**Kick-off: follow-me toy robot on four wheels, with ball**

Our retail customers want a small indoor robot for children aged three and up. It should follow a hand or its own ball and also drive by remote. We plan for 100,000 a year.

**Play**
- It follows a target 5 to 15 cm ahead, and drives with the 2.4 GHz remote we already sell, at up to 10 m.
- At least 0.3 m/s on a full charge. It turns on the spot on hard floors.
- The face is smooth and closed, with two glowing eyes and a smile.
- The child can change the pose of the head and the two arms.
- It plays sounds and responds to a pat on the head.

**Size and power**
- The robot fits a gift box space 130 mm long, 110 mm wide and 160 mm high, in any head pose.
- No more than 320 g with the ball.
- One 3.7 V lithium cell, 1.6 W average draw, half an hour of play. It charges through a standard USB-C receptacle.

**Safety**
- EN 71 and ISO 8124.
- It survives drops from 850 mm.
- Nothing comes off under a 70 N sideways pull on whatever a child can grip on the head, or a 20 N push on a hand.
- The cell is reached only with a tool.
- The ball must not pass the 44.5 mm small-ball gauge.

**Cost**
Factory cost of 7 US dollars at most, without packaging, with tooling spread over the first 200,000.

**Means**
We are a mid-sized toy maker with our own assembly and plastics shops. Our usual suppliers cover sheet metal, castings, turned and formed metal parts, rubber, wood, textiles, electronics, motors, fasteners and printing.

# The design

## What a child does to it

Driving loads are small. The child sets the sizes:

- A 70 N pull on an ear tip, 135 mm above the floor, acts 71 mm above the neck's seat: 70 × 0.071 = 5.0 N m of tilt. The tip is also 28 mm behind the neck's axis, which adds 70 × 0.028 = 2.0 N m of twist.
- A 20 N push on a claw's tip, 29 mm from the shoulder, gives 0.58 N m.
- The 850 mm drop rules out brittle plastics for shells and wheels.

## The main choices

| Question | Taken | Alternative, and why it loses |
|---|---|---|
| Steering | Two driven rear wheels at different speeds | A steered axle needs an actuator as well, and can't turn on the spot |
| Motor layout | Side by side, facing opposite ways | End to end: 114.6 mm over the wheels, limit 110 |
| Reduction | Three spur stages | A worm locks when a child pushes the toy; two spur stages don't fit |
| Face | Masked window, lit from behind | A display costs more and needs a driver, for one fixed expression |
| Head and arms | Posed by hand, held by friction | Three servos cost money and draw on the 1.6 W |

The end-to-end sum is two 38 mm motor shafts, 6.2 mm a side for pinion end, lid and chassis wall, and two 13.1 mm wheels.

## Turning on hard front tyres

The front wheels can't steer, so they slide sideways in a turn. Hard polyethylene tyres keep that drag low; soft ones at the rear give grip.

I take a robot of 0.27 kg with 56 per cent of its weight in front, and friction of 0.3. The front tyres then drag with 0.3 × 0.56 × 2.65 N = 0.45 N. With axles 56.4 mm apart and rear tyres 70.4 mm apart, each driven wheel pushes 0.45 × 56.4 / 70.4 = 0.36 N, or 7 mN m at a 20 mm radius.

The rear tyres also hold the tail against the sideways force. Together this asks a grip of about 0.7. Soft tyres in front would more than double that, so the hard pair is necessary.

## Fifty to one above a low floor

A size 130 motor runs at about 9,000 rpm under load. The stages 8:28, 9:32 and 9:36 give 49.8:1, so the 40 mm wheels turn at 181 rpm: 0.38 m/s.

Two stages would need a wheel of about 56 teeth. At module 0.5 its radius is over 14 mm, but the chassis floor lies 13.1 mm below the axle.

At 75 per cent efficiency, 0.33 mN m at the motor gives 12 mN m at the wheel. The driver's current limit allows 0.9 mN m, or about 33. The turn needs 7.

The right train is the left one turned half round the case's long axis. One set of four gear moulds and one lid mould therefore serves both sides, which the cost target asks for.

The axles are 3 mm steel, running in greased moulded seats. Struts of the body shell stand 0.15 mm above the front axle retainer and the rear axle bosses. A child's weight closes that gap and then passes mainly through them to the wheels, instead of through the gear case's lugs. A skid under the tail stops a wheelie at about 12 degrees.

## A head that is pulled by its ears

The neck is a hollow spigot, 18 mm across, in the shoulder panel. A plate screwed on from below keeps it there. The panel thickens to 3.2 mm over a 30 mm seat, because the 5.0 N m of tilt ends there. I estimate 39 MPa, close to the yield of ABS. That leaves no margin, so the seat must be thickened before the pull test.

Twist overcomes the foam washer's friction and turns the head until two tabs meet blocks at 30 degrees: 2.0 N m / 25.7 mm = 78 N on each. The same stops protect the leads in the neck.

## Arms that stay where they are put

Each arm ends in an 11 mm drum with a greased O-ring that holds the pose. A tooth on the drum meets a stop inside the body after 204 degrees of travel, before the claw reaches the shell. The claw push puts 580 N mm / 4.1 mm = 141 N on about 4.5 mm² of tooth, or 31 MPa. That is high for ABS, even as a contact pressure. If a push test marks the tooth, it and its stop must get longer.

## A face that glows

A clear visor fills the face opening. Behind it lie a black mask with three windows, a blue diffuser and a white baffle with a cell for each window. The walls between the cells keep the light of the eyes and smile apart.

## Materials and processes

At 100,000 a year, moulds pay for nearly every shape.

| Pieces | Material | Process and what it asks |
|---|---|---|
| Shells, chassis, trim, arms, ears, neck, wheels, gear case, retainer, cell door, pods, mask, baffle | ABS | Injection moulding; drafted walls, mostly 1.1 to 1.6 mm |
| Visor | PC | Injection moulding; gate at the hidden lower edge |
| Diffuser | PS | Injection moulding; even wall behind the eyes |
| Gears | Acetal | Injection moulding; teeth and bores along the draw |
| Rear and front tyres | TPE and HDPE | Injection moulding; stretched or snapped into the wheel's groove |
| Half axles | Steel 23MnB4 | Cold heading, rolled knurls, hardening |
| Ball | HDPE | Blow moulding; 49 mm, 0.6 mm wall |
| Boards | FR4 | Etched and reflowed |
| Foam pad | Foam | Die cut |

Cost decides the axles. Turning them from bar thick enough for their 4.4 mm collar would cut away about half the steel.

The head shell draws forwards, so its ear recesses and crown window need slides. The body shell has a straight vertical draw.

Bought parts are the motors, cell and its connector, speaker, switch, USB-C socket, infrared parts, touch foil, gear pins, O-rings, foam washers, screws and the door's insert.

## Sensing, power and leads

Two pods in the nose each hold an infrared emitter and a receiver. The difference between the sides tells the robot which way to steer, at far less cost than a camera.

The 0.4 Ah cell holds 1.48 Wh: 0.9 h at 1.6 W. It sits behind a door in the underside, whose captive screw holds in a brass insert.

Six wires run up the neck through a 7 × 9.4 mm passage that lets their plug through. Slack in the head's lead lets the body be plugged in before it closes.

## Building and opening it

The chassis takes speaker, switch, socket, front axles, sensors, the closed gearbox and the main board, all from above. Head, neck and arms are built on the body shell. The head's lead is plugged in, and four screws from below close the toy. The cell goes in last. For service, the same four screws open it.

## Check against the brief

| Target | Verdict |
|---|---|
| 130 × 110 × 160 mm | Met: 113 × 95 × 140, with the head fully turned |
| 320 g | Budget 236 g with ball; estimates run to about 270 g. To be weighed |
| 0.3 m/s on a full charge | Met by calculation: 0.38 |
| Turn on the spot | To be tested; slow on dust or carpet, where 0.7 grip is doubtful. If the rear tyres slip, weight must move to the rear |
| Half an hour, 3.7 V, 1.6 W | Run time met by calculation: 0.9 h; draw to be measured |
| USB-C | Met |
| Follow at 5 to 15 cm; remote at 10 m | To be tested; the remote's receiver and aerial aren't in the model yet |
| Closed glowing face; poses | Closed face and separate poses met: unbroken visor, neck 30 degrees each way, arms 204. Glow to be tested. Open: a fully turned head touches an arm that stands upright, so the neck's or the arms' stops must allow less travel |
| Sound and touch | Provided; touch to be tested through the crown |
| 70 N pull | To be tested; the neck seat is the weak spot and must be thickened first. Ear lugs and neck screws have still to be calculated |
| 20 N push | To be tested; 31 MPa on the stop tooth |
| 850 mm drop, EN 71, ISO 8124 | To be tested |
| Cell behind a tool | Met: screwed door |
| Ball over 44.5 mm | Met: 49 mm |
| 7 dollars | Not costed; parts, assembly and tooling must be priced before release. Shared gear trains, hand-posed joints, the masked face and headed axles serve it; 30 injection-moulded shapes work against it |

design.py (build123d, millimetres) builds the pieces and their assembly, and ends with product, the parts list, where each made piece names the folder of its shop programs. Its other words: bodies: what moves as one, the first standing still; joins: how the copies of a body hold; joints: a tree, each at 0 in the pose drawn; holds_by: the pair that keeps a setting, or hand, or load; stops: copies that meet at the end of a range; couples: gears, screws, belts and cables; rolls: how it runs on the floor; cables: drawn only; order: each copy with the way it comes from, and how far; show: about six seconds of the product at work; along: threaded on before the wire is fixed; beside: lies by the product; yearly: how many are made in a year; spec: the ratings, loads, sizes and flows of such a product; drives: what moves each axis. Part 1 of 3:

FILE: design.py
"""Follow-me toy robot: a car body on four wheels, a box head with lit eyes, two claw arms and a ball.

The nose points to -y and the robot's left side to +x. Shells and trim are drawn in place, about the
point on the floor midway between the axles; wheels, gears, boards and bought parts about their own axes.
"""
import math
from functools import cache
from itertools import zip_longest

from build123d import *


# ---------------------------------------------------------------- general
WALL, SHELL, THIN, RIB, DRAFT = 1.6, 1.5, 1.3, 1.0, 0.6
GAP, PLAY = 0.15, 0.2  # clearance a side between mouldings: round small ones, round large ones
SCREW_D, SCREW_L, LONG_SCREW_L, SCREW_HEAD_D = 2.2, 6.5, 9.5, 4.2  # thread-forming screws, the long ones where a child pulls or leans
PILOT, PILOT_DEPTH, LONG_PILOT, CLEAR, BOSS = 1.75, 7, 9, 2.5, 4.4
LUG_T = 2  # loaded lugs and plates; under it a screw still has two diameters of thread
WELL_IN, WELL_OUT, SOCKET_DEPTH, SOCKET_PLAY = 4.7, 7.2, 1.5, 0.3  # screw wells, whose sockets centre the bosses
FOAM_T, FOAM_GAP = 2, 1.4  # foam is drawn at its free thickness and sits squeezed by 30 per cent
SMALL_WASHER, NECK_WASHER = (8, 11), (18, 22)  # foam washers: bore and outside

# ---------------------------------------------------------------- wheels and axles
AXLE_Y, AXLE_Z = 28.2, 20
WHEEL_X, WHEEL_W, RIM_R, FLANGE_R, DISC_R = 30.6, 13.1, 19.2, 18, 13.3
TYRE_R, TYRE_SEAT_R, TYRE_FROM, TYRE_W = 20, 17.6, 1.1, 7
REAR_BORE_R, FRONT_BORE_R = TYRE_SEAT_R - 0.3, TYRE_SEAT_R + 0.05  # the soft rear tyres are stretched on, the hard front ones snap over the flange
HUB_HOLE, HUB_HOLE_DEPTH, HUB_D = 6.4, 4.5, 6
DROP_IN, DROP_OUT, DROP_DEPTH = (6.9, 2.1), (10.7, 1.3), 1.1  # teardrop recesses: place and radius of each end
AXLE_D, AXLE_END_D, AXLE_STEP_X = 3, 2.5, 32.5  # the wheel's end is thinner, so that the output gear and the lid pass over its knurl
TIGHT, RUN_BORE, RUN_SLOT = 0.03, 3.1, 3.2  # bores are tight on their knurls; the axles run greased, in bores at the rear and slots in front
AXLE_FROM, COLLAR_X, COLLAR_D, COLLAR_W = 7.5, 12.1, 4.4, 0.9
AXLE_TO = WHEEL_X + WHEEL_W - HUB_HOLE_DEPTH - THIN  # the wheel is pressed on until the floor of its bore meets the axle
KNURLS = ((18, 24), (33.2, 37.5))  # under the output gear and under the wheel

# ---------------------------------------------------------------- gearbox, 49.8 : 1
MODULE, SHIFT, BACKLASH, CENTRE_PLAY = 0.5, 0.3, 0.04, 0.05
PINION_ADDENDUM, WHEEL_ADDENDUM = 0.92, 1.07  # in modules: no pointed teeth; contact ratio 1.23 or more, and 1.1 with the bearings' play taken up
STAGES = ((9, 36), (9, 32), (8, 28))  # pinion and wheel, from the axle to the motor
STAGE_ANGLES = (10, 37, 2)  # lines of centres, from the case's long axis
CASE_TILT, CASE_X, CASE_WALL, LID_X, LID_BOSS_X, LID_BOSS_D = 15, 14.4, 1.2, 26.5, 30.1, 6
CASE_ROUNDS = ((0, 0, 10.2), (19.5, 8.2, 8.1), (33, 9.8, 6.5))  # the case's inside wraps these circles
LID_SCREWS, LID_SOCKET = ((13, -10.3), (37.3, 0)), 2.5  # the sockets find their bosses before the pins enter the lid
MOTOR_D, MOTOR_FLAT, MOTOR_L, MOTOR_X = 20, 15, 25, 10.5  # size 130 motor
MOTOR_NOSE, MOTOR_TAIL = (6.15, 1.6), (10, 2.3)  # its two bearing bosses: diameter and length
MOTOR_SHAFT_D, MOTOR_SHAFT_L, MOTOR_SHAFT = 2, 38, 9.4  # its shaft, and how far that stands out in front
PINION_X, GEAR_W = (14.3, MOTOR_X + MOTOR_SHAFT + 0.9), 2.5
FIRST_X, SECOND_X, OUTPUT_X, GEAR_END_X = 15, 18.1, 22.1, 24.6  # where each wheel's face begins
GEAR_PIN_D, GEAR_PIN_L, GEAR_PIN_X, GEAR_BORE, LID_PIN_HOLE = 1.5, 12, (11.5, 14.5), 1.6, 1.6  # the case places the pins, the lid only backs them
CASE_LUGS = ((43, 13.3), (-18, 35))  # y and underside of the rear and the front lug

# ---------------------------------------------------------------- chassis
FLOOR_Z, NOSE_Z, SILL_Z, CHASSIS_TOP = 5.3, 15.3, 19, 26
CHASSIS_PLANS = ((FLOOR_Z, 29.3, -50.8, 51.5, 5.5), (NOSE_Z, 29.6, -56.4, 54, 3), (CHASSIS_TOP, 29.9, -56.6, 54.2, 3))  # z, half width, nose, tail, bow of the nose
NOSE_NOTCH = ((-2, 2), (-54, -51.3), (FLOOR_Z, 8.6))  # in the middle of the nose's lower edge
SILL_X, SILL_Y = 38.2, 5.3
SKID = ((-4, 4), (47, 49.9), (FLOOR_Z - 1, FLOOR_Z + 0.5))  # meets the floor in a wheelie, before the switch's knob does
BODY_SCREWS, BODY_SCREW_Z = ((22.5, -42.5), (22.5, 45)), 33
CELL_SIZE, CELL_X, BAY_Y, BAY_SIZE = (31.5, 7, 20), 2.6, -20.2, (38, 8.2)
CONNECTOR_SIZE, CONNECTOR_X, CONNECTOR_Z = (4.8, 6, 14), -16, 12.5  # the cell's plug and socket stand beside it and come out with it
DOOR_X, DOOR_W, DOOR_T, DOOR_SCREW_X, DOOR_SLIDE, DOOR_TAB = (-21.2, 25.7), 10.4, 1.8, 22.3, 1.8, (1.4, 6)
DOOR_SCREW, DOOR_NECK_D, DOOR_THREAD_L, DOOR_SCREW_HEAD = (2, 10), 1.5, 3.5, (4, 1.6)  # captive screw M2
DOOR_WEB, DOOR_HOLE, INSERT_SIZE = 1.2, 1.7, (3, 4)  # its thread is driven once through the door's web, which then keeps it; it holds in a brass insert M2
SPEAKER_D, SPEAKER_H, SPEAKER_Y, SPEAKER_Z = 23, 4, -38.2, 8.6
SWITCH_AT, SWITCH_SIZE, SWITCH_TRAVEL = (-11.4, 45), (12.8, 6.7, 6.4), 2.2
USB_AT, USB_SIZE = (11, 45), (12, 6.7, 6.4)
RETAINER_Z, RETAINER_SCREW = AXLE_Z + RUN_SLOT / 2, (24.6, -33.6)
RETAINER_END_W = 5  # the retainer's ends reach through the chassis's walls, under the body's struts
FRONT_BEARINGS = ((10.8, 14.3), (24.7, 25.8))
POD_Z, POD_BORES, POD_BORE_D, POD_H, POD_FRONT, POD_BACK = 16, (6.8, 14.3), 4.4, 7, -57.9, -51.2
POD_SWEEP, POD_PLATE_X = 4, 20  # the pods' faces follow the nose
BUMPER_T, BUMPER_TOP = 1.1, 19.5  # a wall behind each pod takes a bump through the sensor board without bending it

# ---------------------------------------------------------------- boards
BOARD_T = 1.0
MAIN_AT, MAIN_SIZE, MAIN_NOTCH, MAIN_HOLES = (0, -30, 40), (50, 36), (6, 9), ((-21, 0), (21, 0))
MAIN_SOCKETS = {"left motor": (-20.5, 14.8), "cell": (-13, 14.5), "switch": (-4.7, 14.5), "charge": (3.4, 14.8), "head": (12.2, 14.8), "right motor": (20.5, 14.8), "speaker": (-21.5, 7), "sensors": (21.5, 7.6)}
SENSOR_SOCKET, EYE_SOCKET, TOUCH_SOCKET, PLUG_H, PIN_H = (10, 3.4), (0, 5), (-7, -6), 6.5, 3
SENSOR_Z, SENSOR_SIZE, LEAD_PITCH = 19, (40, 13), 2.54
EYE_BOARD_Y, EYE_BOARD_SIZE, EYE_BOARD_Z, EYE_BOARD_HOLES = -18, (44, 20), 103, ((-8.5, 0), (8.5, 0))

# ---------------------------------------------------------------- body
TOP_Z, ARCH_R, WELL_WALL_X = 67.5, 21.8, (28.7, 30)
STRUT_X = (28.25, 29.75)  # a strut over each axle bears the wheel's load
NOSE_CORNER = ((27, NOSE_Z), (34, 18.3), (37.3, 25), (40.5, 35))  # the lower edge sweeps up from the nose into the front arch: x, z
# Control cage of the body's left half. Each ring runs from the middle of the nose round the flank to the tail.
BODY_CAGE = (
    ((0, -57.2, 10), (12, -57, 10), (22, -55.7, 10), (28, -54.6, 10), (35, -54.5, 10), (40, -50, 10), (41, -38, 10), (41.3, -26, 10), (41.5, -10, 10), (41.5, 6, 10), (41.5, 22, 10), (41.3, 38, 10), (41.3, 53, 10), (39, 55.5, 10), (18, 55.3, 10), (0, 55.3, 10)),  # skirt
    ((0, -56.4, 24), (12, -56.2, 24), (22, -55, 24), (28, -53.6, 24), (35, -54, 24), (39.6, -49.5, 24), (40.5, -38, 24), (40.8, -26, 24), (41, -10, 24), (41, 6, 24), (41, 22, 24), (40.8, 38, 24), (40.8, 52.6, 24), (38.5, 55, 24), (18, 54.8, 24), (0, 54.8, 24)),  # waist
    ((0, -54.6, 35), (12, -54.4, 35), (21.5, -53, 35), (26.5, -51, 34.5), (33.5, -52.3, 35), (38.8, -47.3, 35), (40, -37, 37), (40.3, -26, 38), (40.5, -10, 39), (40.5, 6, 40), (40.5, 22, 41), (40.3, 38, 40), (40.3, 51, 38), (37, 54.3, 38), (18, 54.3, 38), (0, 54.3, 38)),  # flanks
    ((0, -52.4, 43), (11.5, -52.2, 43), (21, -51, 42.5), (25, -48.5, 40), (31.5, -48, 43.5), (36.5, -42.5, 45), (38.5, -34, 47), (39, -24, 47), (39, -10, 48), (39, 6, 51.5), (39, 22, 55), (38.5, 36, 53.5), (37, 46, 48.5), (32, 51, 46.5), (17, 52, 46), (0, 52, 46)),  # wings and haunches
    ((0, -50.2, 49), (11, -50, 49), (20, -48.7, 48), (24, -46.5, 45), (26.5, -43.5, 45), (28, -39.5, 46.5), (28.5, -33, 48), (29, -24, 49), (30, -11, 50), (31, 3, 52), (31.5, 15, 55.5), (31, 26, 56), (28, 35, 53.5), (21, 42, 49.5), (11, 43, 48.8), (0, 43, 48.8)),  # valley and rear deck
    ((0, -46.8, 55), (10, -46.6, 55), (18.3, -45.7, 54.5), (22.3, -44.3, 53), (24.8, -41.8, 52), (26.2, -37.5, 52), (26.8, -31, 53), (27.5, -23, 53.5), (28.3, -11, 54), (29, 1, 55), (29.3, 10, 56.5), (28, 18, 56.5), (23.5, 23, 55), (17, 25.5, 51), (9, 26, 50), (0, 26, 50)),  # foot of the cabin
    ((0, -41.8, 62), (9, -41.6, 62), (16.3, -40.7, 62), (19.8, -39.3, 62), (21.8, -36.7, 62), (22.9, -33, 62), (23.5, -28, 62), (24.3, -21, 62), (25.5, -10, 62), (26.5, 0, 62), (27, 8.5, 62), (25.3, 14.5, 62), (21.4, 18, 62), (15, 20, 61), (8, 20.5, 61), (0, 20.5, 61)),  # cabin
    ((0, -37.3, 67), (8, -37.1, 67), (14.7, -36.4, 67), (18.3, -35.4, 67), (20.1, -33.5, 67), (21.2, -30, 67), (21.9, -26, 67), (22.7, -20, 67), (23.9, -10, 67), (25, -1, 67), (25.5, 6.5, 67), (23.8, 12, 67), (20.1, 15, 67), (14, 17, 67), (7, 17.5, 67), (0, 17.5, 67)),  # shoulders
    tuple((x, y, TOP_Z) for x, y in ((0, -34.8), (8, -34.6), (14, -33.9), (16.7, -33.1), (18, -31.8), (18.8, -29.3), (19.3, -25.7), (20, -20), (21, -10), (22, -1), (22.5, 5.5), (21.3, 10.3), (18.3, 12.8), (13.4, 14.4), (7, 15), (0, 15))),  # top
)
PANEL_PLAN = ((12.6, -46.2, 3), (19.3, -33.5, 5), (22.3, -9, 0), (23.3, 11.6, 5), (14, 15, 10))  # corners and their radii
PANEL_T, CHEST_SLOT, CHEST_SLOT_Y = 1.8, (10.6, 1.3), -40.7
PANEL_SCREWS, PANEL_SCREW_Z = ((14.8, -24.5), (17.3, 9.6)), 60
DECK_SIZE, DECK_Y, DECK_Z, DECK_SCREW_X = (36, 12), 35, (47.8, 50.9), 11

# ---------------------------------------------------------------- arms
SHOULDER_Y, SHOULDER_Z, SHOULDER_X, SHOULDER_R, ARM_DROOP = -2.5, 60.5, 24.5, 7.2, 14
PEG_D, PEG_BORE, SADDLE_X, SADDLE_FACE_X = 8, 5.4, 21.5, SHOULDER_X - PLAY
DRUM_D, DRUM_X, TOOTH_X = 11, (17.1, SADDLE_X - 0.25), 14.7  # the peg's head is a second bearing, and ends in the stop tooth
RING_SIZE, RING_X, GROOVE_D, GROOVE_W = (8.5, 1.5), 19.2, 8.7, 2  # a greased O-ring 8.5 x 1.5, squeezed by 16 per cent, holds the pose
TROUGH_X, STOP_ANGLE = 13, 60  # the drum's trough in the body, and the width of the stop on its floor
# Rows along the arm: distance ahead of the shoulder, half height, inner side, widest line, outer side
ARM_ROWS = ((-6.1, 1.2, 25.5, 27, 28.5), (-5.9, 3.4, 23, 27, 32.5), (-3.2, 5.8, 22.5, 27.5, 37), (1, 6.6, 22.5, 29.5, 40.8), (6, 5.9, 29.8, 34.8, 44), (10, 5.3, 33.5, 39.5, 45.6), (13, 4.8, 38.6, 42.2, 46), (15.5, 4.5, 39.5, 42.6, 45.7))
CLAW_REACH, CLAW_R, CLAW_GAP_R, CLAW_X, CLAW_W, CLAW_EDGE = 20.8, 7, 4.1, 42.6, 7.2, 0.8
THUMB_TIP, THUMB_ANGLE, THUMB_T = (8.3, 5.9), 42, 2.8  # from the claw's middle
ARM_RANGE, ARM_RAISED = (-10, 194), 60  # the claw stops just short of the front wing and of the haunch

# ---------------------------------------------------------------- neck
NECK_Y, NECK_W, NECK_FRONT, NECK_BACK, NECK_CORNER, COLLAR_LIFT = -10, 34, -32.4, 9.6, 7, 0.45
SPIGOT_D, SPIGOT_Z, NECK_PASSAGE = NECK_WASHER[0], 62.9, (7, 9.4)  # the passage lets the head lead's plug through
NECK_PAD_D = (30, 40)  # the panel thickens toward the washer's seat, which bears a pull on the head: diameters of the seat and of the pad's foot
NECK_SCREW_X, HEAD_SCREW_X, HEAD_SEAT_Z, HEAD_PAD_Z = 5.8, 12.3, 77, 79
NECK_TURN, STOP_R, STOP_W, NECK_PLATE_D = 30, 14.2, 4.8, 22.4

# ---------------------------------------------------------------- head
FACE_R, FACE_Z, FACE_Y, RIM_Y = 230, 92, -36.9, -36.4  # the face is part of a sphere
VISOR_T, FACE_T = 1.1, 2.2  # the clear visor alone, and with the black mask behind it
HEAD_CROWN, HEAD_TUCK = 1.3, (0.2, 2.5)  # how far the corners fall back: in height, and in width below and above
MOUTH = (33.2, 78.3, 133.5, 16)  # the face opening
# Rows through the head: y, half width, bottom, top, corner length, share of the face's curve
HEAD_ROWS = ((-42, 28, 83, 129, 14, 0), (-37.2, 33.7, 77.6, 134.1, 14, 1), (-35, 35.7, 75, 136, 14.5, 1), (-31, 36.1, 74.5, 136.3, 14, 1), (-14, 35.55, 74.9, 135.9, 14, 0.3),
             (4, 35.2, 75.8, 134.2, 15, 0), (18, 34.1, 77.8, 130.2, 15, 0), (25.7, 32.6, 81.6, 127.6, 15, 0), (27.5, 26, 88, 121, 10, 0), (28.2, 16, 98, 111, 4, 0))
BROW_ROUNDS = (0, 5, 5, 5, 5, 2, 0.5, 0, 0, 0)  # row by row, the upper corners are so much longer than the lower ones
HEAD_ROOM_ROWS = ((-44, 33.3, 78.2, 133.6, 16, 0), (-30, 33.15, 78.35, 133.45, 16, 0), (-14, 33, 78.5, 133.3, 16, 0), (4, 32.8, 78.7, 132.4, 15.5, 0), (17.6, 32.3, 79.6, 128.5, 13.5, 0),
                  (24.3, 31, 82.9, 126.4, 13.5, 0), (25.9, 25.5, 88.5, 120.5, 10, 0), (26.5, 16, 98, 111, 4, 0))
CHIN_ROOM_ROWS = ((-36, 33.4, 77, 133, 13.5, 0), (2, 33.75, 76.65, 133, 13.5, 0))
RIM_BACK_Y, SEAM_Y, SEAM_Z, SEAM_LEAN, SEAM_RISE, SEAM_GAP = -33.4, -1.6, 104, 33, 3, 0.25
LIP_H, LIP_T = 2, 1.3  # the main shell's lip, inside the back shell
VENTS = (((-1.6, 92), (1.3, 97)), ((6.6, 93.9), (8.4, 97.2)))  # two short slots in each cheek
VENT_W, VENT_FLOOR_X = 1.4, 34.3
EYE_X, EYE_Z, EYE_SIZE = 17.1, 107.2, (13.6, 24)
SMILE_W, SMILE_Z, SMILE_SAG, SMILE_T = 7.4, 97.5, 0.8, 1.7
DIFFUSER_SIZE, DIFFUSER_T, LIGHT_Z = (54, 29.4), 1.1, 106.2
BAFFLE_Y, BAFFLE_T, FACE_SCREWS_Z = -21.3, 1.1, (86, 126)
HEAD_POST, CHIN_BOSS = (16, 4, 122), (24, -16, 87)  # where the main shell is screwed to the light baffle, and to the back shell
EAR_ROOT, EAR_R, EAR_CORNERS, EAR_X = (4.1, 116.6), 7.6, ((15, 113.8), (23.3, 132.2), (17.7, 140)), (31.4, 37.8)
SCOOP_CORNERS = ((11.5, 107.6), (30, 121), (30, 142), (17, 142))
EAR_SCREW_X, EAR_LUGS, EAR_LUG_SIZE = 26.2, ((5, 114.6), (9.5, 121.2)), (2.5, 5.6)  # two screwed lugs: rear face and middle, thickness and height
EAR_LUG_X, EAR_HOLE, EAR_PILOTS, EAR_COVER_T, EAR_RIM = 21.8, 2.3, (18, 12), 1.1, 1.05
CROWN_SIZE, CROWN_Y, CROWN_PROUD, CROWN_FOOT_Z = (15, 20), 4, 0.6, 128.3
BALL_D, BALL_Y, BALL_WALL = 49, -106.5, 0.6

X, Y, Z = Vector(1, 0, 0), Vector(0, 1, 0), Vector(0, 0, 1)
SIDES = (1, -1)


# ================================================================ modelling helpers
def tan(degrees):
    return math.tan(math.radians(degrees))


def polar(r, degrees):
    return Vector(r * math.cos(math.radians(degrees)), r * math.sin(math.radians(degrees)))


def block(xs, ys, zs):
    """A box between three pairs of limits."""
    (x0, x1), (y0, y1), (z0, z1) = sorted(xs), sorted(ys), sorted(zs)
    return Solid.make_box(x1 - x0, y1 - y0, z1 - z0, Plane((x0, y0, z0)))


def rod(at, way, d, length):
    return Solid.make_cylinder(d / 2, length, Plane(at, z_dir=way))


def post(at, way, d, length, draft=DRAFT):
    """A drafted boss, or the pin that cores a hole: d across at its tip `at`, growing along `way`."""
    return Solid.make_cone(d / 2, d / 2 + length * tan(draft), length, Plane(at, z_dir=way))


def rib(xs, ys, zs, way, draft=DRAFT):
    """A drafted box: the limits hold at its tip, which points along `way`."""
    box = block(xs, ys, zs)
    tip = box.faces().sort_by(Axis((0, 0, 0), way))[-1]
    return drafted(tip, -way * abs(box.bounding_box().size.dot(way)), -draft)


def drafted(outline, move, draft=DRAFT):
    """An outline drawn along `move`, narrowing by the draft (growing, if that is negative)."""
    wire = outline.faces()[0].outer_wire()
    far = wire.offset_2d(-move.length * tan(draft), Kind.INTERSECTION).translate(move)
    return Solid.make_loft([wire, far], ruled=True)


def grown(outline, by):
    return Face(outline.faces()[0].outer_wire().offset_2d(by))


def pad(plane, size, radius, at=(0, 0)):
    """A rectangle with round corners on a plane."""
    with BuildSketch(plane) as sketch:
        with Locations(at):
            RectangleRounded(*size, radius)
    return sketch.sketch.face()


def slot(plane, a, b, width):
    a, b = Vector(*a), Vector(*b)
    with BuildSketch(plane) as sketch:
        SlotCenterPoint((a + b) / 2, b, width)
    return sketch.sketch.face()


def wrap(plane, rounds):
    """The outline of a band stretched round circles (x, y, r), given anticlockwise."""
    touch = [math.degrees(math.atan2(b[1] - a[1], b[0] - a[0]) - math.acos((a[2] - b[2]) / math.dist(a[:2], b[:2]))) for a, b in zip(rounds, (*rounds[1:], rounds[0]))]
    edges = []
    for k, (x, y, r) in enumerate(rounds):
        centre, (xn, yn, rn) = Vector(x, y), rounds[(k + 1) % len(rounds)]
        start, sweep = touch[k - 1], (touch[k] - touch[k - 1]) % 360
        edges.append(Edge.make_three_point_arc(*(centre + polar(r, start + sweep * f) for f in (0, 0.5, 1))))
        edges.append(Edge.make_line(centre + polar(r, touch[k]), Vector(xn, yn) + polar(rn, touch[k])))
    return plane * Face(Wire(edges))


def across(side_view, xs):
    """A polygon of (y, z) corners drawn across the robot between two x."""
    return Solid.extrude(Face(Wire.make_polygon([(xs[0], y, z) for y, z in side_view])), X * (xs[1] - xs[0]))


def both(*shapes):
    """Shapes of the left side and their mirror images."""
    return [s for shape in shapes for s in (shape, shape.mirror(Plane.YZ))]


def common(shape, *others):
    for other in others:
        shape = Compound((shape & other).solids())
    return shape


def eased(points, steps=3):
    """Points on the cubic B-spline of a control polygon, from its first corner to its last."""
    p = [points[0] * 2 - points[1], *points, points[-1] * 2 - points[-2]]
    weights = [((1 - t) ** 3, 3 * t ** 3 - 6 * t * t + 4, -3 * t ** 3 + 3 * t * t + 3 * t + 1, t ** 3) for t in (k / steps for k in range(steps))]
    return [(a * w[0] + b * w[1] + c * w[2] + d * w[3]) / 6 for a, b, c, d in zip(p, p[1:], p[2:], p[3:]) for w in weights] + [points[-1]]


def closed(ring):
    """A half ring with its two mirrored neighbours."""
    return [Vector(-ring[1].X, ring[1].Y, ring[1].Z), *ring, Vector(-ring[-2].X, ring[-2].Y, ring[-2].Z)]


def skin(cage, steps=3):
    """The smooth solid of a control cage: half rings from x = 0 round to x = 0, the first and the last one flat."""
    wires = []
    for ring in zip(*(eased([Vector(p) for p in column], steps) for column in zip(*cage))):
        p = closed(ring)
        points = [(a + b * 4 + c) / 6 for a, b, c in zip(p, p[1:], p[2:])]
        half = Edge.make_spline(points, [(p[2] - p[0]) / 2, (p[-1] - p[-3]) / 2], parameters=list(range(len(points))), scale=False)
        wires.append(Wire([half, half.mirror(Plane.YZ)]))
    return Solid.make_loft(wires)


def inset(cage, depth, axis):
    """The cage of the face that lies `depth` under a skin whose rings are stacked along `axis`."""
    rings = [[Vector(p) for p in ring] for ring in cage]
    out = []
    for k, ring in enumerate(rings):
        p, before, after = closed(ring), rings[max(k - 1, 0)], rings[min(k + 1, len(rings) - 1)]
        normals = [((p[j + 2] - p[j + 1]).normalized() + (p[j + 1] - p[j]).normalized()).cross(after[j] - before[j]).normalized() for j in range(len(ring))]
        moved = [q - n * math.copysign(depth, normals[len(ring) // 2].X) for q, n in zip(ring, normals)]
        if k in (0, len(rings) - 1):
            moved = [q + axis * (moved[0] - q).dot(axis) for q in moved]
        out.append(moved)
    return out


def screw_well(floor, way, depth, play=SOCKET_PLAY, socket=SOCKET_DEPTH):
    """A well for a screw whose head lies at `floor`, open along `way`: its body, and what is cored out of it."""
    floor = Vector(floor)
    seat = floor - way * WALL
    body = post(seat - way * socket, way, WELL_OUT, depth + WALL + socket)
    return body, [post(floor, way, WELL_IN, depth + 3), rod(seat, way, CLEAR, WALL), post(seat, -way, BOSS + play, socket + 1, 3)]


def lead_in(mouth, way, d, by=0.3):
    """The chamfer at the mouth of a bore that runs along `way`."""
    return Solid.make_cone(d / 2 + by, d / 2, by, Plane(mouth, z_dir=way))


def pilot(mouth, way, depth=PILOT_DEPTH):
    """The hole for a thread-forming screw, with its lead-in."""
    return post(Vector(mouth) + way * depth, -way, PILOT - depth * tan(0.5), depth, 0.5).fuse(Solid.make_cone(PILOT / 2 + 0.25, PILOT / 2, 0.3, Plane(mouth, z_dir=way)))


# ================================================================ head
@cache
def face_ball(y):
    """The solid behind the face's sphere, moved to y."""
    return Solid.make_sphere(FACE_R, Plane((0, y + FACE_R, FACE_Z), x_dir=polar(1, -120), z_dir=Z), -20, 20, 60)


def head_cage(rows, brows=()):
    low, top = HEAD_TUCK
    cage = []
    for (y, w, z0, z1, r, share), brow in zip_longest(rows, brows, fillvalue=0):
        h, c, upper = z1 - z0, HEAD_CROWN, r + brow
        ring = ((0, z0), (w / 4, z0), (w - low - r, z0 + 0.6 * c), (w - low, z0 + c), (w - low / 2, z0 + c + r), (w, z0 + 0.45 * h), (w, z0 + 0.55 * h),
                (w - 0.6 * top, z1 - c - upper), (w - top, z1 - c), (w - top - upper, z1 - 0.6 * c), (w / 4, z1), (0, z1))
        cage.append([(x, y + share * (x * x + (z - FACE_Z) ** 2) / (2 * FACE_R), z) for x, z in ring])
    return cage


@cache
def head_skin(depth=0.0):
    cage = head_cage(HEAD_ROWS, BROW_ROUNDS)
    return skin(inset(cage, depth, Y) if depth else cage)


@cache
def head_room():
    return skin(head_cage(HEAD_ROOM_ROWS))


def seam_z(y):
    return SEAM_Z + (y - SEAM_Y) * tan(SEAM_RISE)


def behind_seam(gap=0.0):
    """What lies under and behind the stepped seam."""
    corner = (SEAM_Y + gap, SEAM_Z - gap)
    with BuildPart() as zone:
        add(across([corner, (corner[0] - 40 * tan(SEAM_LEAN), corner[1] - 40), (60, corner[1] - 40), (60, seam_z(60) - gap)], (-60, 60)))
        fillet(zone.edges().filter_by(Axis.X).sort_by_distance((0, *corner))[0], 2.5)
    return zone.part


def along_seam(low, high, start=-60):
    """The layer between two heights over the seam's level part."""
    return across([(y, seam_z(y) + z) for y, z in ((start, high), (start, low), (60, low), (60, high))], (-60, 60))


def ear_outline(x):
    return wrap(Plane.YZ.offset(x), [(*EAR_ROOT, EAR_R), *((y - dy, z - dz, 0.8) for (y, z), (dy, dz) in zip(EAR_CORNERS, ((0.6, -0.5), (0.9, 0), (0, 0.8))))])


def scoop_outline(x, more=0.0):
    return wrap(Plane.YZ.offset(x), [(*EAR_ROOT, EAR_R + 0.2 + more), *((y, z, 0.8 + more) for y, z in SCOOP_CORNERS)])


def ear_lugs(xs, more=0.0):
    t, h = EAR_LUG_SIZE
    return [(xs, (y - t - more, y + more), (z - h / 2 - more, z + h / 2 + more)) for y, z in EAR_LUGS]


def ear_scoop(reach=10):
    """The recess for the left ear, with the slots for its lugs."""
    return drafted(scoop_outline(EAR_X[0]), X * reach, -1.5).fuse(*(block(*slot) for slot in ear_lugs((EAR_X[0] - 2.6, EAR_X[0] + 1), GAP)))


def crown_outline(z, more=0.0):
    w, length = CROWN_SIZE
    return slot(Plane.XY.offset(z), (0, CROWN_Y - (length - w) / 2), (0, CROWN_Y + (length - w) / 2), w + 2 * more)


def crown_window(reach=10):
    return Solid.extrude(crown_outline(CROWN_FOOT_Z + 0.5, GAP), Z * reach)


def head_wells(joint, inner):
    """The two wells through the back of a head shell, for screws into bosses that end at `joint` and its mirror image."""
    x, y, z = joint
    wells = [screw_well((s * x, y + WALL, z), Y, 28 - y) for s in SIDES]
    return [common(body, inner) for body, _ in wells], [hole for _, holes in wells for hole in holes]


@cache
def make_head_shell():
    inner, lip_inside = head_skin(WALL / 2), head_skin(SHELL + GAP + LIP_T)
    wells, holes = head_wells(HEAD_POST, inner)
    ear_screws, chin_screw = [Vector(EAR_SCREW_X, y, z) for y, z in EAR_LUGS], Vector(CHIN_BOSS)
    with BuildPart() as backing:  # wall behind an ear's scoop, and the bosses for its lugs
        add(across([(EAR_ROOT[0] - EAR_R - WALL, 112.8), (0, 107.7), (10, 105.8), (30, 105.6), (30, 142), (14, 142), (EAR_ROOT[0] - EAR_R - WALL, 121)], (20, 40)))
        add(rib((EAR_X[0] - THIN, 40), (EAR_ROOT[0] - EAR_R - 2, 30), (100, 145), -Y), mode=Mode.INTERSECT)
        for p in ear_screws:
            add([post(p, Y, BOSS, 24), rib((EAR_SCREW_X, EAR_X[0] - 1), (p.Y + 0.3, 30), (p.Z - THIN / 2, p.Z + THIN / 2), -Y)])
        add(inner, mode=Mode.INTERSECT)
    with BuildPart() as chin:  # boss for the back shell, ribbed to floor and cheek; its front end backs the face
        x, y, z = CHIN_BOSS
        add([post(chin_screw, -Y, BOSS, 20), rib((x - RIB / 2, x + RIB / 2), (-36, y - 3.5), (70, z), Y, 0.5), rib((x, 40), (-36, y - 2.5), (z - RIB / 2, z + RIB / 2), Y, 0.5)])
        add(face_ball(FACE_Y + FACE_T + 0.1), mode=Mode.INTERSECT)
        add(inner, mode=Mode.INTERSECT)
    with BuildPart() as lip:
        add([common(along_seam(-LIP_H, 1, SEAM_Y - 3), head_skin(SHELL + GAP)), common(along_seam(0.3, 3.2, SEAM_Y - 3), inner)])
        add(lip_inside, mode=Mode.SUBTRACT)
    with BuildPart() as shell:
        add(head_skin())
        add(face_ball(RIM_Y), mode=Mode.INTERSECT)
        add(head_room(), mode=Mode.SUBTRACT)
        add(common(skin(head_cage(CHIN_ROOM_ROWS), 1), along_seam(-60, -LIP_H), face_ball(RIM_BACK_Y)), mode=Mode.SUBTRACT)
        add(behind_seam(), mode=Mode.SUBTRACT)
        add(lip.part)
        add([*both(backing.part, chin.part), *wells])
        add(both(ear_scoop(), *(pilot(p, Y, depth) for p, depth in zip(ear_screws, EAR_PILOTS))), mode=Mode.SUBTRACT)
        add([*both(pilot(chin_screw, -Y, LONG_PILOT), post(chin_screw - Y * (LONG_PILOT + THIN), -Y, 2.2, 10)), crown_window(), *holes], mode=Mode.SUBTRACT)
    return shell.part


def vents(reach=4):
    return [Solid.extrude(slot(Plane.YZ.offset(VENT_FLOOR_X), a, b, VENT_W), X * reach) for a, b in VENTS]


def neck_holes():
    """The lead's way through the head's floor, and the seats and screw holes for the collar's two bosses."""
    screw = rod((-HEAD_SCREW_X, NECK_Y, HEAD_PAD_Z + 1), -Z, CLEAR, 8).fuse(post((-HEAD_SCREW_X, NECK_Y, HEAD_SEAT_Z), -Z, BOSS + SOCKET_PLAY, 5, 2))
    return [rod((0, NECK_Y, HEAD_PAD_Z + 1), -Z, NECK_PASSAGE[1], 8), *both(screw)]


@cache
def make_head_back():
    inner = head_skin(WALL / 2)
    wells, holes = head_wells(CHIN_BOSS, inner)
    floor_y = SEAM_Y - (SEAM_Z - HEAD_PAD_Z) * tan(SEAM_LEAN)
    x, y, z = CHIN_BOSS
    with BuildPart() as seat:  # flat seat for a neck screw, whose tongue laps the main shell's chin, and the rib under a well
        add(rib((HEAD_SCREW_X - 3, HEAD_SCREW_X + 3), (floor_y + 1, 20), (72, HEAD_PAD_Z - 0.06), -Y, 0.5))
        add(rib((x - RIB / 2, x + RIB / 2), (y + 0.5, 26), (72, z - WELL_IN / 2 - 0.7), -Y, 0.5))
        add(inner, mode=Mode.INTERSECT)
        add(block((HEAD_SCREW_X - 2.5, HEAD_SCREW_X + 2.5), (floor_y - 3.5, floor_y + 2), (HEAD_PAD_Z - 1.8, HEAD_PAD_Z - 0.1)))
    with BuildPart() as shell:
        add(head_skin())
        add(behind_seam(SEAM_GAP), mode=Mode.INTERSECT)
        add(head_skin(SHELL), mode=Mode.SUBTRACT)
        add([*both(seat.part), *wells])
        add([*both(*vents()), *neck_holes(), *holes], mode=Mode.SUBTRACT)
    return shell.part


def eyes(more):
    """The two oval light windows, drawn through the face."""
    with BuildSketch(Plane.XZ.offset(45)) as windows:
        with Locations(*((s * EYE_X, EYE_Z) for s in SIDES)):
            Ellipse(EYE_SIZE[0] / 2 + more, EYE_SIZE[1] / 2 + more)
    return [Solid.extrude(face, Y * 20) for face in windows.sketch.faces()]


def eyes_and_smile(more):
    with BuildSketch(Plane.XZ.offset(45)) as smile:
        SlotArc(Edge.make_three_point_arc((-SMILE_W / 2, SMILE_Z), (0, SMILE_Z - SMILE_SAG), (SMILE_W / 2, SMILE_Z)), SMILE_T + 2 * more)
    return [*eyes(more), Solid.extrude(smile.sketch.face(), Y * 20)]


def face_rows(*rows):
    """Rows that follow the face opening: y, how far they lie inside it, share of the face's curve."""
    w, z0, z1, r = MOUTH
    return head_cage([(y, w - i, z0 + i, z1 - i, r - i, share) for y, i, share in rows])


def mask_outline(more=0.0):
    return skin(face_rows(*((y, PLAY + VISOR_T + GAP - more, 0) for y in (-42, -26))), 1)


@cache
def make_face_panel():
    """The unbroken clear visor; its skirt locates the black mask and is cemented to it."""
    with BuildPart() as panel:
        add(skin(face_rows((-40, 5, 0), (-37, 0.9, 1), (-36.4, PLAY, 1), (-35, PLAY, 1), (-26, PLAY, 0))))
        add(face_ball(FACE_Y), mode=Mode.INTERSECT)
        add(face_ball(FACE_Y + FACE_T), mode=Mode.SUBTRACT)
        add(common(mask_outline(GAP), face_ball(FACE_Y + VISOR_T)), mode=Mode.SUBTRACT)
    return panel.part


@cache
def make_face_mask():
    """Black behind the visor but for the eyes and the smile."""
    with BuildPart() as bosses:
        add([post((0, BAFFLE_Y, z), -Y, BOSS, 18) for z in FACE_SCREWS_Z])
        add(face_ball(FACE_Y + FACE_T - 0.5), mode=Mode.INTERSECT)
    with BuildPart() as mask:
        add(common(mask_outline(), face_ball(FACE_Y + VISOR_T)))
        add(face_ball(FACE_Y + FACE_T), mode=Mode.SUBTRACT)
        add(bosses.part)
        add([*eyes_and_smile(0), *(common(pilot((0, BAFFLE_Y, z), -Y, 14), face_ball(FACE_Y + FACE_T + 0.2)) for z in FACE_SCREWS_Z)], mode=Mode.SUBTRACT)
    return mask.part


@cache
def make_eye_diffuser():
    front = FACE_Y + VISOR_T + GAP
    with BuildPart() as diffuser:
        extrude(pad(Plane.XZ.offset(45), DIFFUSER_SIZE, 5, (0, LIGHT_Z)), -20)
        add(face_ball(FACE_Y + FACE_T), mode=Mode.INTERSECT)
        add([common(lens, face_ball(front)) for lens in eyes_and_smile(-GAP)])
        add(face_ball(FACE_Y + FACE_T + DIFFUSER_T), mode=Mode.SUBTRACT)
        add([common(eye, face_ball(front + DIFFUSER_T)) for eye in eyes(-GAP - DIFFUSER_T)], mode=Mode.SUBTRACT)
    return diffuser.part


def lamp_windows():
    """Where the eye board's three lamps shine through the baffle's back: x, z."""
    return ((EYE_X, EYE_Z), (-EYE_X, EYE_Z), (0, SMILE_Z))


@cache
def make_light_baffle():
    back, (post_x, post_y, post_z), (low, high) = Plane.XZ.offset(-BAFFLE_Y), HEAD_POST, FACE_SCREWS_Z
    box = pad(back, (DIFFUSER_SIZE[0] - 0.6, DIFFUSER_SIZE[1] - 0.6), 4.7, (0, LIGHT_Z))
    posts = [Vector(s * post_x, post_y, post_z) for s in SIDES]
    board_bosses = [Vector(x, EYE_BOARD_Y, EYE_BOARD_Z + z) for x, z in EYE_BOARD_HOLES]
    with BuildPart() as hood:
        add(drafted(box, -Y * 15, 0.5))
        add(drafted(grown(box, -THIN), -Y * 16, -0.5), mode=Mode.SUBTRACT)
        for x, _ in EYE_BOARD_HOLES:
            add(rib((x - RIB / 2, x + RIB / 2), (BAFFLE_Y - 14, BAFFLE_Y), (LIGHT_Z - 14, LIGHT_Z + 14), -Y, 0.5))
        add(face_ball(FACE_Y + FACE_T + DIFFUSER_T), mode=Mode.INTERSECT)
    with BuildPart() as baffle:
        for plate in (box, pad(back, (2 * post_x + 7, 14), 3.5, (0, high - 3.5)), pad(back, (10, 14), 3.5, (0, low + 3.5))):
            extrude(plate, BAFFLE_T, Y)
        add(hood.part)
        add([post(p, -Y, BOSS, post_y - BAFFLE_Y - BAFFLE_T) for p in posts])
        add([half for p in board_bosses for half in (post(p, -Y, BOSS, EYE_BOARD_Y - BAFFLE_Y), post(p - Y * 8.5, Y, BOSS, 8.5 + BAFFLE_Y - EYE_BOARD_Y))])
        add([pilot(p, -Y) for p in posts + board_bosses], mode=Mode.SUBTRACT)
        add([post(p - Y * (PILOT_DEPTH + 1.5), -Y, 2.3, post_y - BAFFLE_Y - PILOT_DEPTH - 1.5) for p in posts], mode=Mode.SUBTRACT)
        add([rod((0, BAFFLE_Y, z), Y, CLEAR, BAFFLE_T) for z in FACE_SCREWS_Z], mode=Mode.SUBTRACT)
        add([rod((x, BAFFLE_Y, z), Y, 7, BAFFLE_T) for x, z in lamp_windows()], mode=Mode.SUBTRACT)
    return baffle.part


def ear_screw_holes(reach=3.5):
    return [rod((EAR_SCREW_X, y + 0.5, z), -Y, EAR_HOLE, reach) for y, z in EAR_LUGS]


@cache
def make_left_ear():
    (inside, outside), (low, high) = EAR_X, (Vector(0, y - EAR_LUG_SIZE[0] / 2, z) for y, z in EAR_LUGS)
    with BuildPart() as ear:
        add(drafted(ear_outline(inside), X * (outside - inside), 1.5))
        chamfer(ear.faces().sort_by(Axis.X)[-1].edges(), 0.55)
        extrude(grown(ear_outline(inside), -WALL), outside - inside - WALL, X, taper=1.5, mode=Mode.SUBTRACT)
        extrude(grown(ear_outline(inside), -EAR_RIM), EAR_COVER_T, X, mode=Mode.SUBTRACT)
        # two lugs that go through the head's wall, on a rib that runs to the tip
        spine = rib((inside + EAR_COVER_T + GAP, outside - 1), (-0.55, 0.55), (-10, 35), -X, 0.5).rotate(Axis.X, -Z.get_angle(high - low)).translate(low)
        add(common(spine, Solid.extrude(grown(ear_outline(inside), -1), X * 6)))
        add([rib(*lug, -X, 0.5) for lug in ear_lugs((EAR_LUG_X, outside - 1), -0.04)])
        chamfer([edge for end in ear.faces().group_by(Axis.X)[0] for edge in end.edges().filter_by(Axis.Y)], 1)
        add(ear_screw_holes(), mode=Mode.SUBTRACT)
    return ear.part


@cache
def make_right_ear():
    with BuildPart() as ear:
        add(mirror(make_left_ear(), Plane.YZ, mode=Mode.PRIVATE))
    return ear.part


@cache
def make_ear_cover():
    """Cemented into the rebate of either ear, which it closes to a box."""
    with BuildPart() as cover:
        extrude(grown(ear_outline(0), -EAR_RIM - GAP), EAR_COVER_T - 0.05, X)
        add([block(*slot) for slot in ear_lugs((0, EAR_COVER_T), PLAY)], mode=Mode.SUBTRACT)  # round the lugs
    return cover.part


CROWN_CEILING = Plane((0, CROWN_Y, 132.5), x_dir=X).rotated((-10, 0, 0))  # follows the head's fall to the rear


@cache
def make_crown_insert():
    with BuildPart() as insert:
        extrude(crown_outline(CROWN_FOOT_Z), 10, Z, taper=DRAFT)
        add(head_skin().translate(Z * CROWN_PROUD), mode=Mode.INTERSECT)
        add(common(drafted(crown_outline(CROWN_FOOT_Z, 1.2), Z * 7), head_room().translate(-Z * 0.04)))  # flange, cemented to the shell
        add(drafted(crown_outline(CROWN_FOOT_Z, -THIN), Z * 9, 1).split(CROWN_CEILING, Keep.BOTTOM), mode=Mode.SUBTRACT)
    return insert.part


# ================================================================ neck
def collar_outline(z):
    half = NECK_W / 2
    with BuildSketch(Plane.XY.offset(z)) as sketch:
        with BuildLine():
            ThreePointArc((-half, NECK_FRONT + 3), (0, NECK_FRONT), (half, NECK_FRONT + 3))
            Polyline((half, NECK_FRONT + 3), (half, NECK_BACK), (-half, NECK_BACK), (-half, NECK_FRONT + 3))
        make_face()
        fillet(sketch.vertices(), NECK_CORNER)
    return sketch.sketch.face()


@cache
def make_neck_collar():
    foot, floor = TOP_Z + COLLAR_LIFT, TOP_Z + COLLAR_LIFT + SHELL
    with BuildPart() as collar:
        extrude(collar_outline(foot), 11, Z, taper=-1)
        chamfer(collar.faces().sort_by(Axis.Z)[0].edges(), 0.5)
        extrude(grown(collar_outline(floor), -WALL), 11, Z, taper=-1, mode=Mode.SUBTRACT)
        add(head_skin().translate(-Z * 0.15), mode=Mode.SUBTRACT)
        # thrust ring, hollow spigot, and bosses with their gussets
        add([rod((0, NECK_Y, TOP_Z), Z, SPIGOT_D + 4, 1), post((0, NECK_Y, SPIGOT_Z), Z, SPIGOT_D - 0.05, TOP_Z - SPIGOT_Z)])
        chamfer(collar.faces().sort_by(Axis.Z)[0].edges(), 0.3)
        add(post((0, NECK_Y, SPIGOT_Z), Z, SPIGOT_D - 2 * WALL, 7), mode=Mode.SUBTRACT)
        for s in SIDES:
            add([post((s * NECK_SCREW_X, NECK_Y, floor), -Z, BOSS, floor - SPIGOT_Z), post((s * HEAD_SCREW_X, NECK_Y, HEAD_SEAT_Z), -Z, BOSS, HEAD_SEAT_Z - floor + 0.5)])
            add(rib((s * HEAD_SCREW_X - RIB / 2, s * HEAD_SCREW_X + RIB / 2), (NECK_Y - 6, NECK_Y + 6), (floor - 0.5, floor + 4), Z))
            add([pilot((s * NECK_SCREW_X, NECK_Y, SPIGOT_Z), Z), pilot((s * HEAD_SCREW_X, NECK_Y, HEAD_SEAT_Z), -Z, 6.5)], mode=Mode.SUBTRACT)
    return collar.part


@cache
def make_neck_plate():
    under, rim_d = Vector(0, NECK_Y, SPIGOT_Z - LUG_T), NECK_PLATE_D - 0.4
    with BuildPart() as plate:
        with BuildSketch(Plane((0, NECK_Y, SPIGOT_Z))):
            Circle(NECK_PLATE_D / 2)
            Rectangle(2 * STOP_R, STOP_W)  # two stop tabs
            SlotOverall(*reversed(NECK_PASSAGE), 90, mode=Mode.SUBTRACT)
            with Locations(*((s * NECK_SCREW_X, 0) for s in SIDES)):
                Circle(CLEAR / 2, mode=Mode.SUBTRACT)
        extrude(amount=-LUG_T)
        add(post(under - Z * 3, Z, rim_d, 3).cut(post(under, -Z, rim_d - 2 * LUG_T, 3)))  # rim that stiffens it against a push on the head
        add([rod((0, NECK_Y + s * 6.25, SPIGOT_Z), Z, 2.1, 1.5) for s in SIDES])  # pegs that centre it in the spigot
    return plate.part


# ================================================================ body
@cache
def body_skin(depth=0.0):
    return skin(inset(BODY_CAGE[:-1], depth, Z) if depth else BODY_CAGE)


def panel_outline(z, more=0.0):
    corners = [*PANEL_PLAN, *((-x, y, r) for x, y, r in reversed(PANEL_PLAN))]
    with BuildSketch(Plane.XY.offset(z)) as sketch:
        Polygon(*(c[:2] for c in corners), align=None)
        for x, y, r in corners:
            fillet(sketch.vertices().sort_by_distance((x, y))[0], r or 20)
    return grown(sketch.sketch.face(), more) if more else sketch.sketch.face()


def shoulder_notch(radius, xs, top=75):
    """A U about the left shoulder's axis, open upward and drafted on all sides; the limits in x hold at the axis."""
    side_view = wrap(Plane.YZ, [(SHOULDER_Y, SHOULDER_Z, radius), (SHOULDER_Y, top, radius + (top - SHOULDER_Z) * tan(1))])
    lean = (radius + 1) * tan(DRAFT)
    return common(Solid.extrude(side_view, X * 50), rib((xs[0] + lean, xs[1] - lean), (-30, 30), (SHOULDER_Z - radius - 1, top), -Z))


def drum_seat(way):
    """The room for the left arm's drum in the trough (way -Z) or the cap (way Z); it flares where the O-ring enters."""
    r, start = DRUM_D / 2 + PLAY / 2, TOOTH_X - 0.4
    flare = across([(SHOULDER_Y + s * half, SHOULDER_Z + way.Z * depth) for s, half, depth in ((1, r + 0.8, -1), (1, r - 0.4, 2), (-1, r - 0.4, 2), (-1, r + 0.8, -1))], (start, SADDLE_X))
    return common(rod((start, SHOULDER_Y, SHOULDER_Z), X, 2 * r, SADDLE_X - start).fuse(flare), rib((start + 0.1, SADDLE_X - 0.07), (-20, 20), (SHOULDER_Z - 6, SHOULDER_Z + 6), way, 0.5))


def trough(less=0.0):
    return shoulder_notch(SHOULDER_R - 0.2 - less, (TROUGH_X + less, SADDLE_X + 1)).split(Plane.XY.offset(SHOULDER_Z), Keep.BOTTOM)


def shoulder_stop():
    """Stands on the trough's floor, with radial flanks for the arm's tooth."""
    corners = [Vector(SHOULDER_Y, SHOULDER_Z) + polar(r, s * STOP_ANGLE / 2 - 90) for s, r in ((1, 3), (1, 7), (-1, 7), (-1, 3))]
    return common(across([(p.X, p.Y) for p in corners], (TROUGH_X + 0.5, DRUM_X[0] - 0.3)), rod((0, SHOULDER_Y, SHOULDER_Z), X, DRUM_D + THIN, SADDLE_X))


def struts():
    """On the left wheel wells' wall: they go down into the chassis's slots, to just over the front retainer and the rear axle's boss."""
    front = rib(STRUT_X, [-AXLE_Y + s * RETAINER_END_W / 2 for s in SIDES], (RETAINER_Z + LUG_T + GAP, 58), -Z, 0.5)
    rear = rib(STRUT_X, [AXLE_Y + s * (LID_BOSS_D - PLAY) / 2 for s in SIDES], (AXLE_Z + 2.2, 58), -Z, 0.5)
    return [front, rear.cut(rod((0, AXLE_Y, AXLE_Z), X, LID_BOSS_D + 2 * GAP, 40))]


def pod_outline(y, more=0.0):
    return slot(Plane.XZ.offset(-y), (POD_BORES[0], POD_Z), (POD_BORES[1], POD_Z), POD_H + 2 * more)


def pod_notch(reach=10):
    return Solid.extrude(pod_outline(POD_BACK, PLAY), -Y * reach)


def deck_outline(z, more=0.0):
    return pad(Plane.XY.offset(z), (DECK_SIZE[0] + 2 * more, DECK_SIZE[1] + 2 * more), 3 + more, (0, DECK_Y))


def cup(x, y, floor, top):
    """A cup that takes a boss from above and its screw from below: its body, and what is cored out of it."""
    return post((x, y, floor - WALL), Z, WELL_OUT, top - floor + WALL), [post((x, y, floor), Z, BOSS + SOCKET_PLAY, top - floor + 3, 1.5), rod((x, y, floor), -Z, CLEAR, WALL)]


LEDGE_Z = TOP_Z - PANEL_T
DECK_SCREW_Z = DECK_Z[1] - WALL - 6.2
CHEST_BACK_Y, CHEST_FOOT_Z, LEDGE_WINDOW_Y = -29.5, 54, (-20.3, 5.2)

def ledge_window(less=0.0):
    """The opening in the body's ledge for the neck and the arms' drums; it runs forward between the panel's front screws."""
    (front, back), narrow, wide = LEDGE_WINDOW_Y, 10.8 - less, SADDLE_X - 0.2 - less
    return block((-narrow, narrow), (-35, back - less), (62, 70)).fuse(block((-wide, wide), (front + less, back - less), (62, 70)))


@cache
def make_body_shell():
    inner, room = body_skin(WALL / 2), body_skin(SHELL)
    cups = [cup(s * x, y, PANEL_SCREW_Z, LEDGE_Z - 0.5) for x, y in PANEL_SCREWS for s in SIDES] + [cup(s * DECK_SCREW_X, DECK_Y, DECK_SCREW_Z, DECK_Z[0] - 0.5) for s in SIDES]
    with BuildPart() as inside:  # ledge under the panel, shoulder saddles and troughs, deck seat, screw bosses and struts
        add(block((-30, 30), (CHEST_BACK_Y, 25), (LEDGE_Z - THIN, 70)))
        add(both(shoulder_notch(SHOULDER_R + THIN, (SADDLE_X, 36))))
        add(both(trough()))
        extrude(deck_outline(DECK_Z[0] - THIN, THIN), 9, Z)
        for x, y in BODY_SCREWS:
            add(both(post((x, y, BODY_SCREW_Z), Z, BOSS, 24)))
        add(both(rib(WELL_WALL_X, (-60, 60), (CHASSIS_TOP + 0.2, 58), -Z, 0.5), *struts()))
        add(inner, mode=Mode.INTERSECT)
    with BuildPart() as shell:
        add(body_skin())
        add(room.fuse(block((-20, 20), (-20, 20), (0, 20))), mode=Mode.SUBTRACT)
        add([inside.part, *(body for body, _ in cups)])
        # lower edge and wheel arches
        add(under_body(), mode=Mode.SUBTRACT)
        # seat and windows for the shoulder panel
        extrude(panel_outline(LEDGE_Z), 5, Z, mode=Mode.SUBTRACT)
        add(common(Solid.extrude(panel_outline(50), Z * 20), block((-30, 30), (-60, CHEST_BACK_Y + 0.5), (40, 80))), mode=Mode.SUBTRACT)
        add(ledge_window(), mode=Mode.SUBTRACT)
        add(both(shoulder_notch(SHOULDER_R, (SADDLE_X - 1, 34)).cut(rib((15, SADDLE_FACE_X), (-20, 20), (50, SHOULDER_Z), Z))), mode=Mode.SUBTRACT)
        add(both(drum_seat(-Z).cut(shoulder_stop())), mode=Mode.SUBTRACT)
        add(both(rod((SADDLE_X - 1, SHOULDER_Y, SHOULDER_Z), X, PEG_D + 0.2, 5), pod_notch()), mode=Mode.SUBTRACT)
        extrude(deck_outline(DECK_Z[0], PLAY), 9, Z, mode=Mode.SUBTRACT)
        add([hole for _, holes in cups for hole in holes] + [h for x, y in BODY_SCREWS for h in both(common(pilot((x, y, BODY_SCREW_Z), Z, 17), room.translate(-Z * 0.3)))], mode=Mode.SUBTRACT)
    return shell.part


def under_body():
    """What lies below the shell's lower edge, and in its four arches."""
    x, (start, middle, end, top) = WHEEL_X - 0.3, NOSE_CORNER
    with BuildPart() as zone:
        with BuildSketch(Plane.XZ.offset(80)):
            with BuildLine():
                ThreePointArc(start, middle, end)
                Polyline(end, top, (70, top[1]), (70, 0), (start[0], 0), start)
            make_face()
        extrude(amount=AXLE_Y + ARCH_R - 7 - 80)
        for y in (-AXLE_Y, AXLE_Y):
            add([rod((x, y, AXLE_Z), X, 2 * ARCH_R, 70 - x), block((x, 70), (y - ARCH_R, y + ARCH_R), (0, AXLE_Z))])
        mirror(about=Plane.YZ)
        add(across([(-80, -10), (-80, NOSE_Z), (-AXLE_Y - 5, NOSE_Z), (-AXLE_Y, SILL_Z), (80, SILL_Z), (80, -10)], (-70, 70)))
    return zone.part


@cache
def make_shoulder_panel():
    cheek = rib((DRUM_X[0], SADDLE_FACE_X), (SHOULDER_Y - SHOULDER_R + PLAY, SHOULDER_Y + SHOULDER_R - PLAY), (SHOULDER_Z + GAP, 70), -Z, 0.5)
    stop = rib((NECK_PLATE_D / 2 + 0.3, STOP_R), (STOP_W / 2, STOP_W / 2 + 5), (SPIGOT_Z - LUG_T, LEDGE_Z + 0.5), -Z, 0.5).rotate(Axis.Z, NECK_TURN)
    front, back, seat_z = LEDGE_WINDOW_Y[0] + PLAY, SHOULDER_Y - SHOULDER_R + 0.8, SPIGOT_Z + FOAM_GAP
    with BuildPart() as neck_pad:  # it stays inside the ledge's window
        add(Solid.make_cone(*(d / 2 for d in NECK_PAD_D), LEDGE_Z - seat_z, Plane((0, NECK_Y, seat_z))))
        add(ledge_window(PLAY), mode=Mode.INTERSECT)
    with BuildPart() as panel:
        extrude(panel_outline(CHEST_FOOT_Z, -PLAY), 20, Z)
        add(common(body_skin(SHELL), block((-30, 30), (-60, 30), (40, LEDGE_Z))), mode=Mode.SUBTRACT)
        add(block((-30, 30), (CHEST_BACK_Y + 0.4, 30), (40, LEDGE_Z)), mode=Mode.SUBTRACT)
        add(both(cheek))
        add(body_skin(), mode=Mode.INTERSECT)
        add(Solid.extrude(slot(Plane.XY.offset(55), (-CHEST_SLOT[0] / 2 + 0.6, CHEST_SLOT_Y), (CHEST_SLOT[0] / 2 - 0.6, CHEST_SLOT_Y), CHEST_SLOT[1]), Z * 12).cut(body_skin(WALL / 2)), mode=Mode.SUBTRACT)
        # neck bearing, four stop blocks, caps over the arms' drums, ribs that bear a pull on the head, and screw bosses
        add(both(common(rib((DRUM_X[0] + 0.2, DRUM_X[0] + 0.2 + THIN), (front, back), (SHOULDER_Z, LEDGE_Z + 0.5), -Z), across([(front, 70), (front, LEDGE_Z - 0.8), (back, SHOULDER_Z + 0.7), (back, 70)], (0, 30)))))
        add(neck_pad.part)
        add([one.translate(Y * NECK_Y) for one in both(stop, stop.mirror(Plane.XZ))])
        add(both(drum_seat(Z)), mode=Mode.SUBTRACT)
        for x, y in PANEL_SCREWS:
            add(both(post((x, y, PANEL_SCREW_Z), Z, BOSS, LEDGE_Z - PANEL_SCREW_Z + 0.5)))
            add(both(pilot((x, y, PANEL_SCREW_Z), Z, 6)), mode=Mode.SUBTRACT)
        add([rod((0, NECK_Y, 60), Z, SPIGOT_D + 0.25, 10), *both(rod((SADDLE_X - 1, SHOULDER_Y, SHOULDER_Z), X, PEG_D + 0.2, 5))], mode=Mode.SUBTRACT)
    return panel.part


@cache
def make_deck_insert():
    foot, top = DECK_Z
    with BuildPart() as insert:
        extrude(deck_outline(foot), top - foot, Z, taper=2)
        chamfer(insert.faces().sort_by(Axis.Z)[-1].edges(), 0.5)
        extrude(deck_outline(foot, -THIN), top - foot - WALL, Z, taper=2, mode=Mode.SUBTRACT)
        add(both(post((DECK_SCREW_X, DECK_Y, DECK_SCREW_Z), Z, BOSS, top - 1 - DECK_SCREW_Z)))
        add(both(pilot((DECK_SCREW_X, DECK_Y, DECK_SCREW_Z), Z, 6.2)), mode=Mode.SUBTRACT)
    return insert.part


# ================================================================ arms
# An arm is drawn about its shoulder: x up, y ahead along the arm, z outward from the robot's middle.
def arm_plane(side):
    droop = math.radians(ARM_DROOP)
    return Plane((0, SHOULDER_Y, SHOULDER_Z), x_dir=(0, -side * math.sin(droop), side * math.cos(droop)), z_dir=(side, 0, 0))


def arm_cage():
    return [[(0, y, z0), (0.7 * h, y, z0), (h, y, mid - 0.5 * min(mid - z0, z1 - mid)), (h, y, mid + 0.5 * min(mid - z0, z1 - mid)), (0.8 * h, y, z1), (0, y, z1)] for y, h, z0, mid, z1 in ARM_ROWS]


def claw_outline(off_middle=0.0):
    less = abs(off_middle) * tan(1.5)
    c, r0, r1, thumb = Vector(0, CLAW_REACH), CLAW_GAP_R + less, CLAW_R - less, THUMB_T / 2 - less
    tip, side = c + Vector(THUMB_TIP), polar(thumb, THUMB_ANGLE - 90)
    with BuildSketch(Plane.XY.offset(CLAW_X + off_middle)) as sketch:
        with BuildLine():
            jaw = ThreePointArc(c + polar(r1, 133 + 10 * less), c + polar(r1, 270), c + polar(r1, 10))
            back = Spline(jaw @ 1, tip + side, tangents=(polar(1, 100), polar(1, THUMB_ANGLE)))
            end = ThreePointArc(back @ 1, tip + polar(thumb, THUMB_ANGLE), tip - side)
            palm = Spline(end @ 1, c + polar(r0, 15), tangents=(polar(-1, THUMB_ANGLE), polar(1, 285)))
            gap = ThreePointArc(palm @ 1, c + polar(r0, 270), c + polar(r0, 143 + 20 * less))
            Line(gap @ 1, jaw @ 0)
        make_face()
    return sketch.sketch.face()
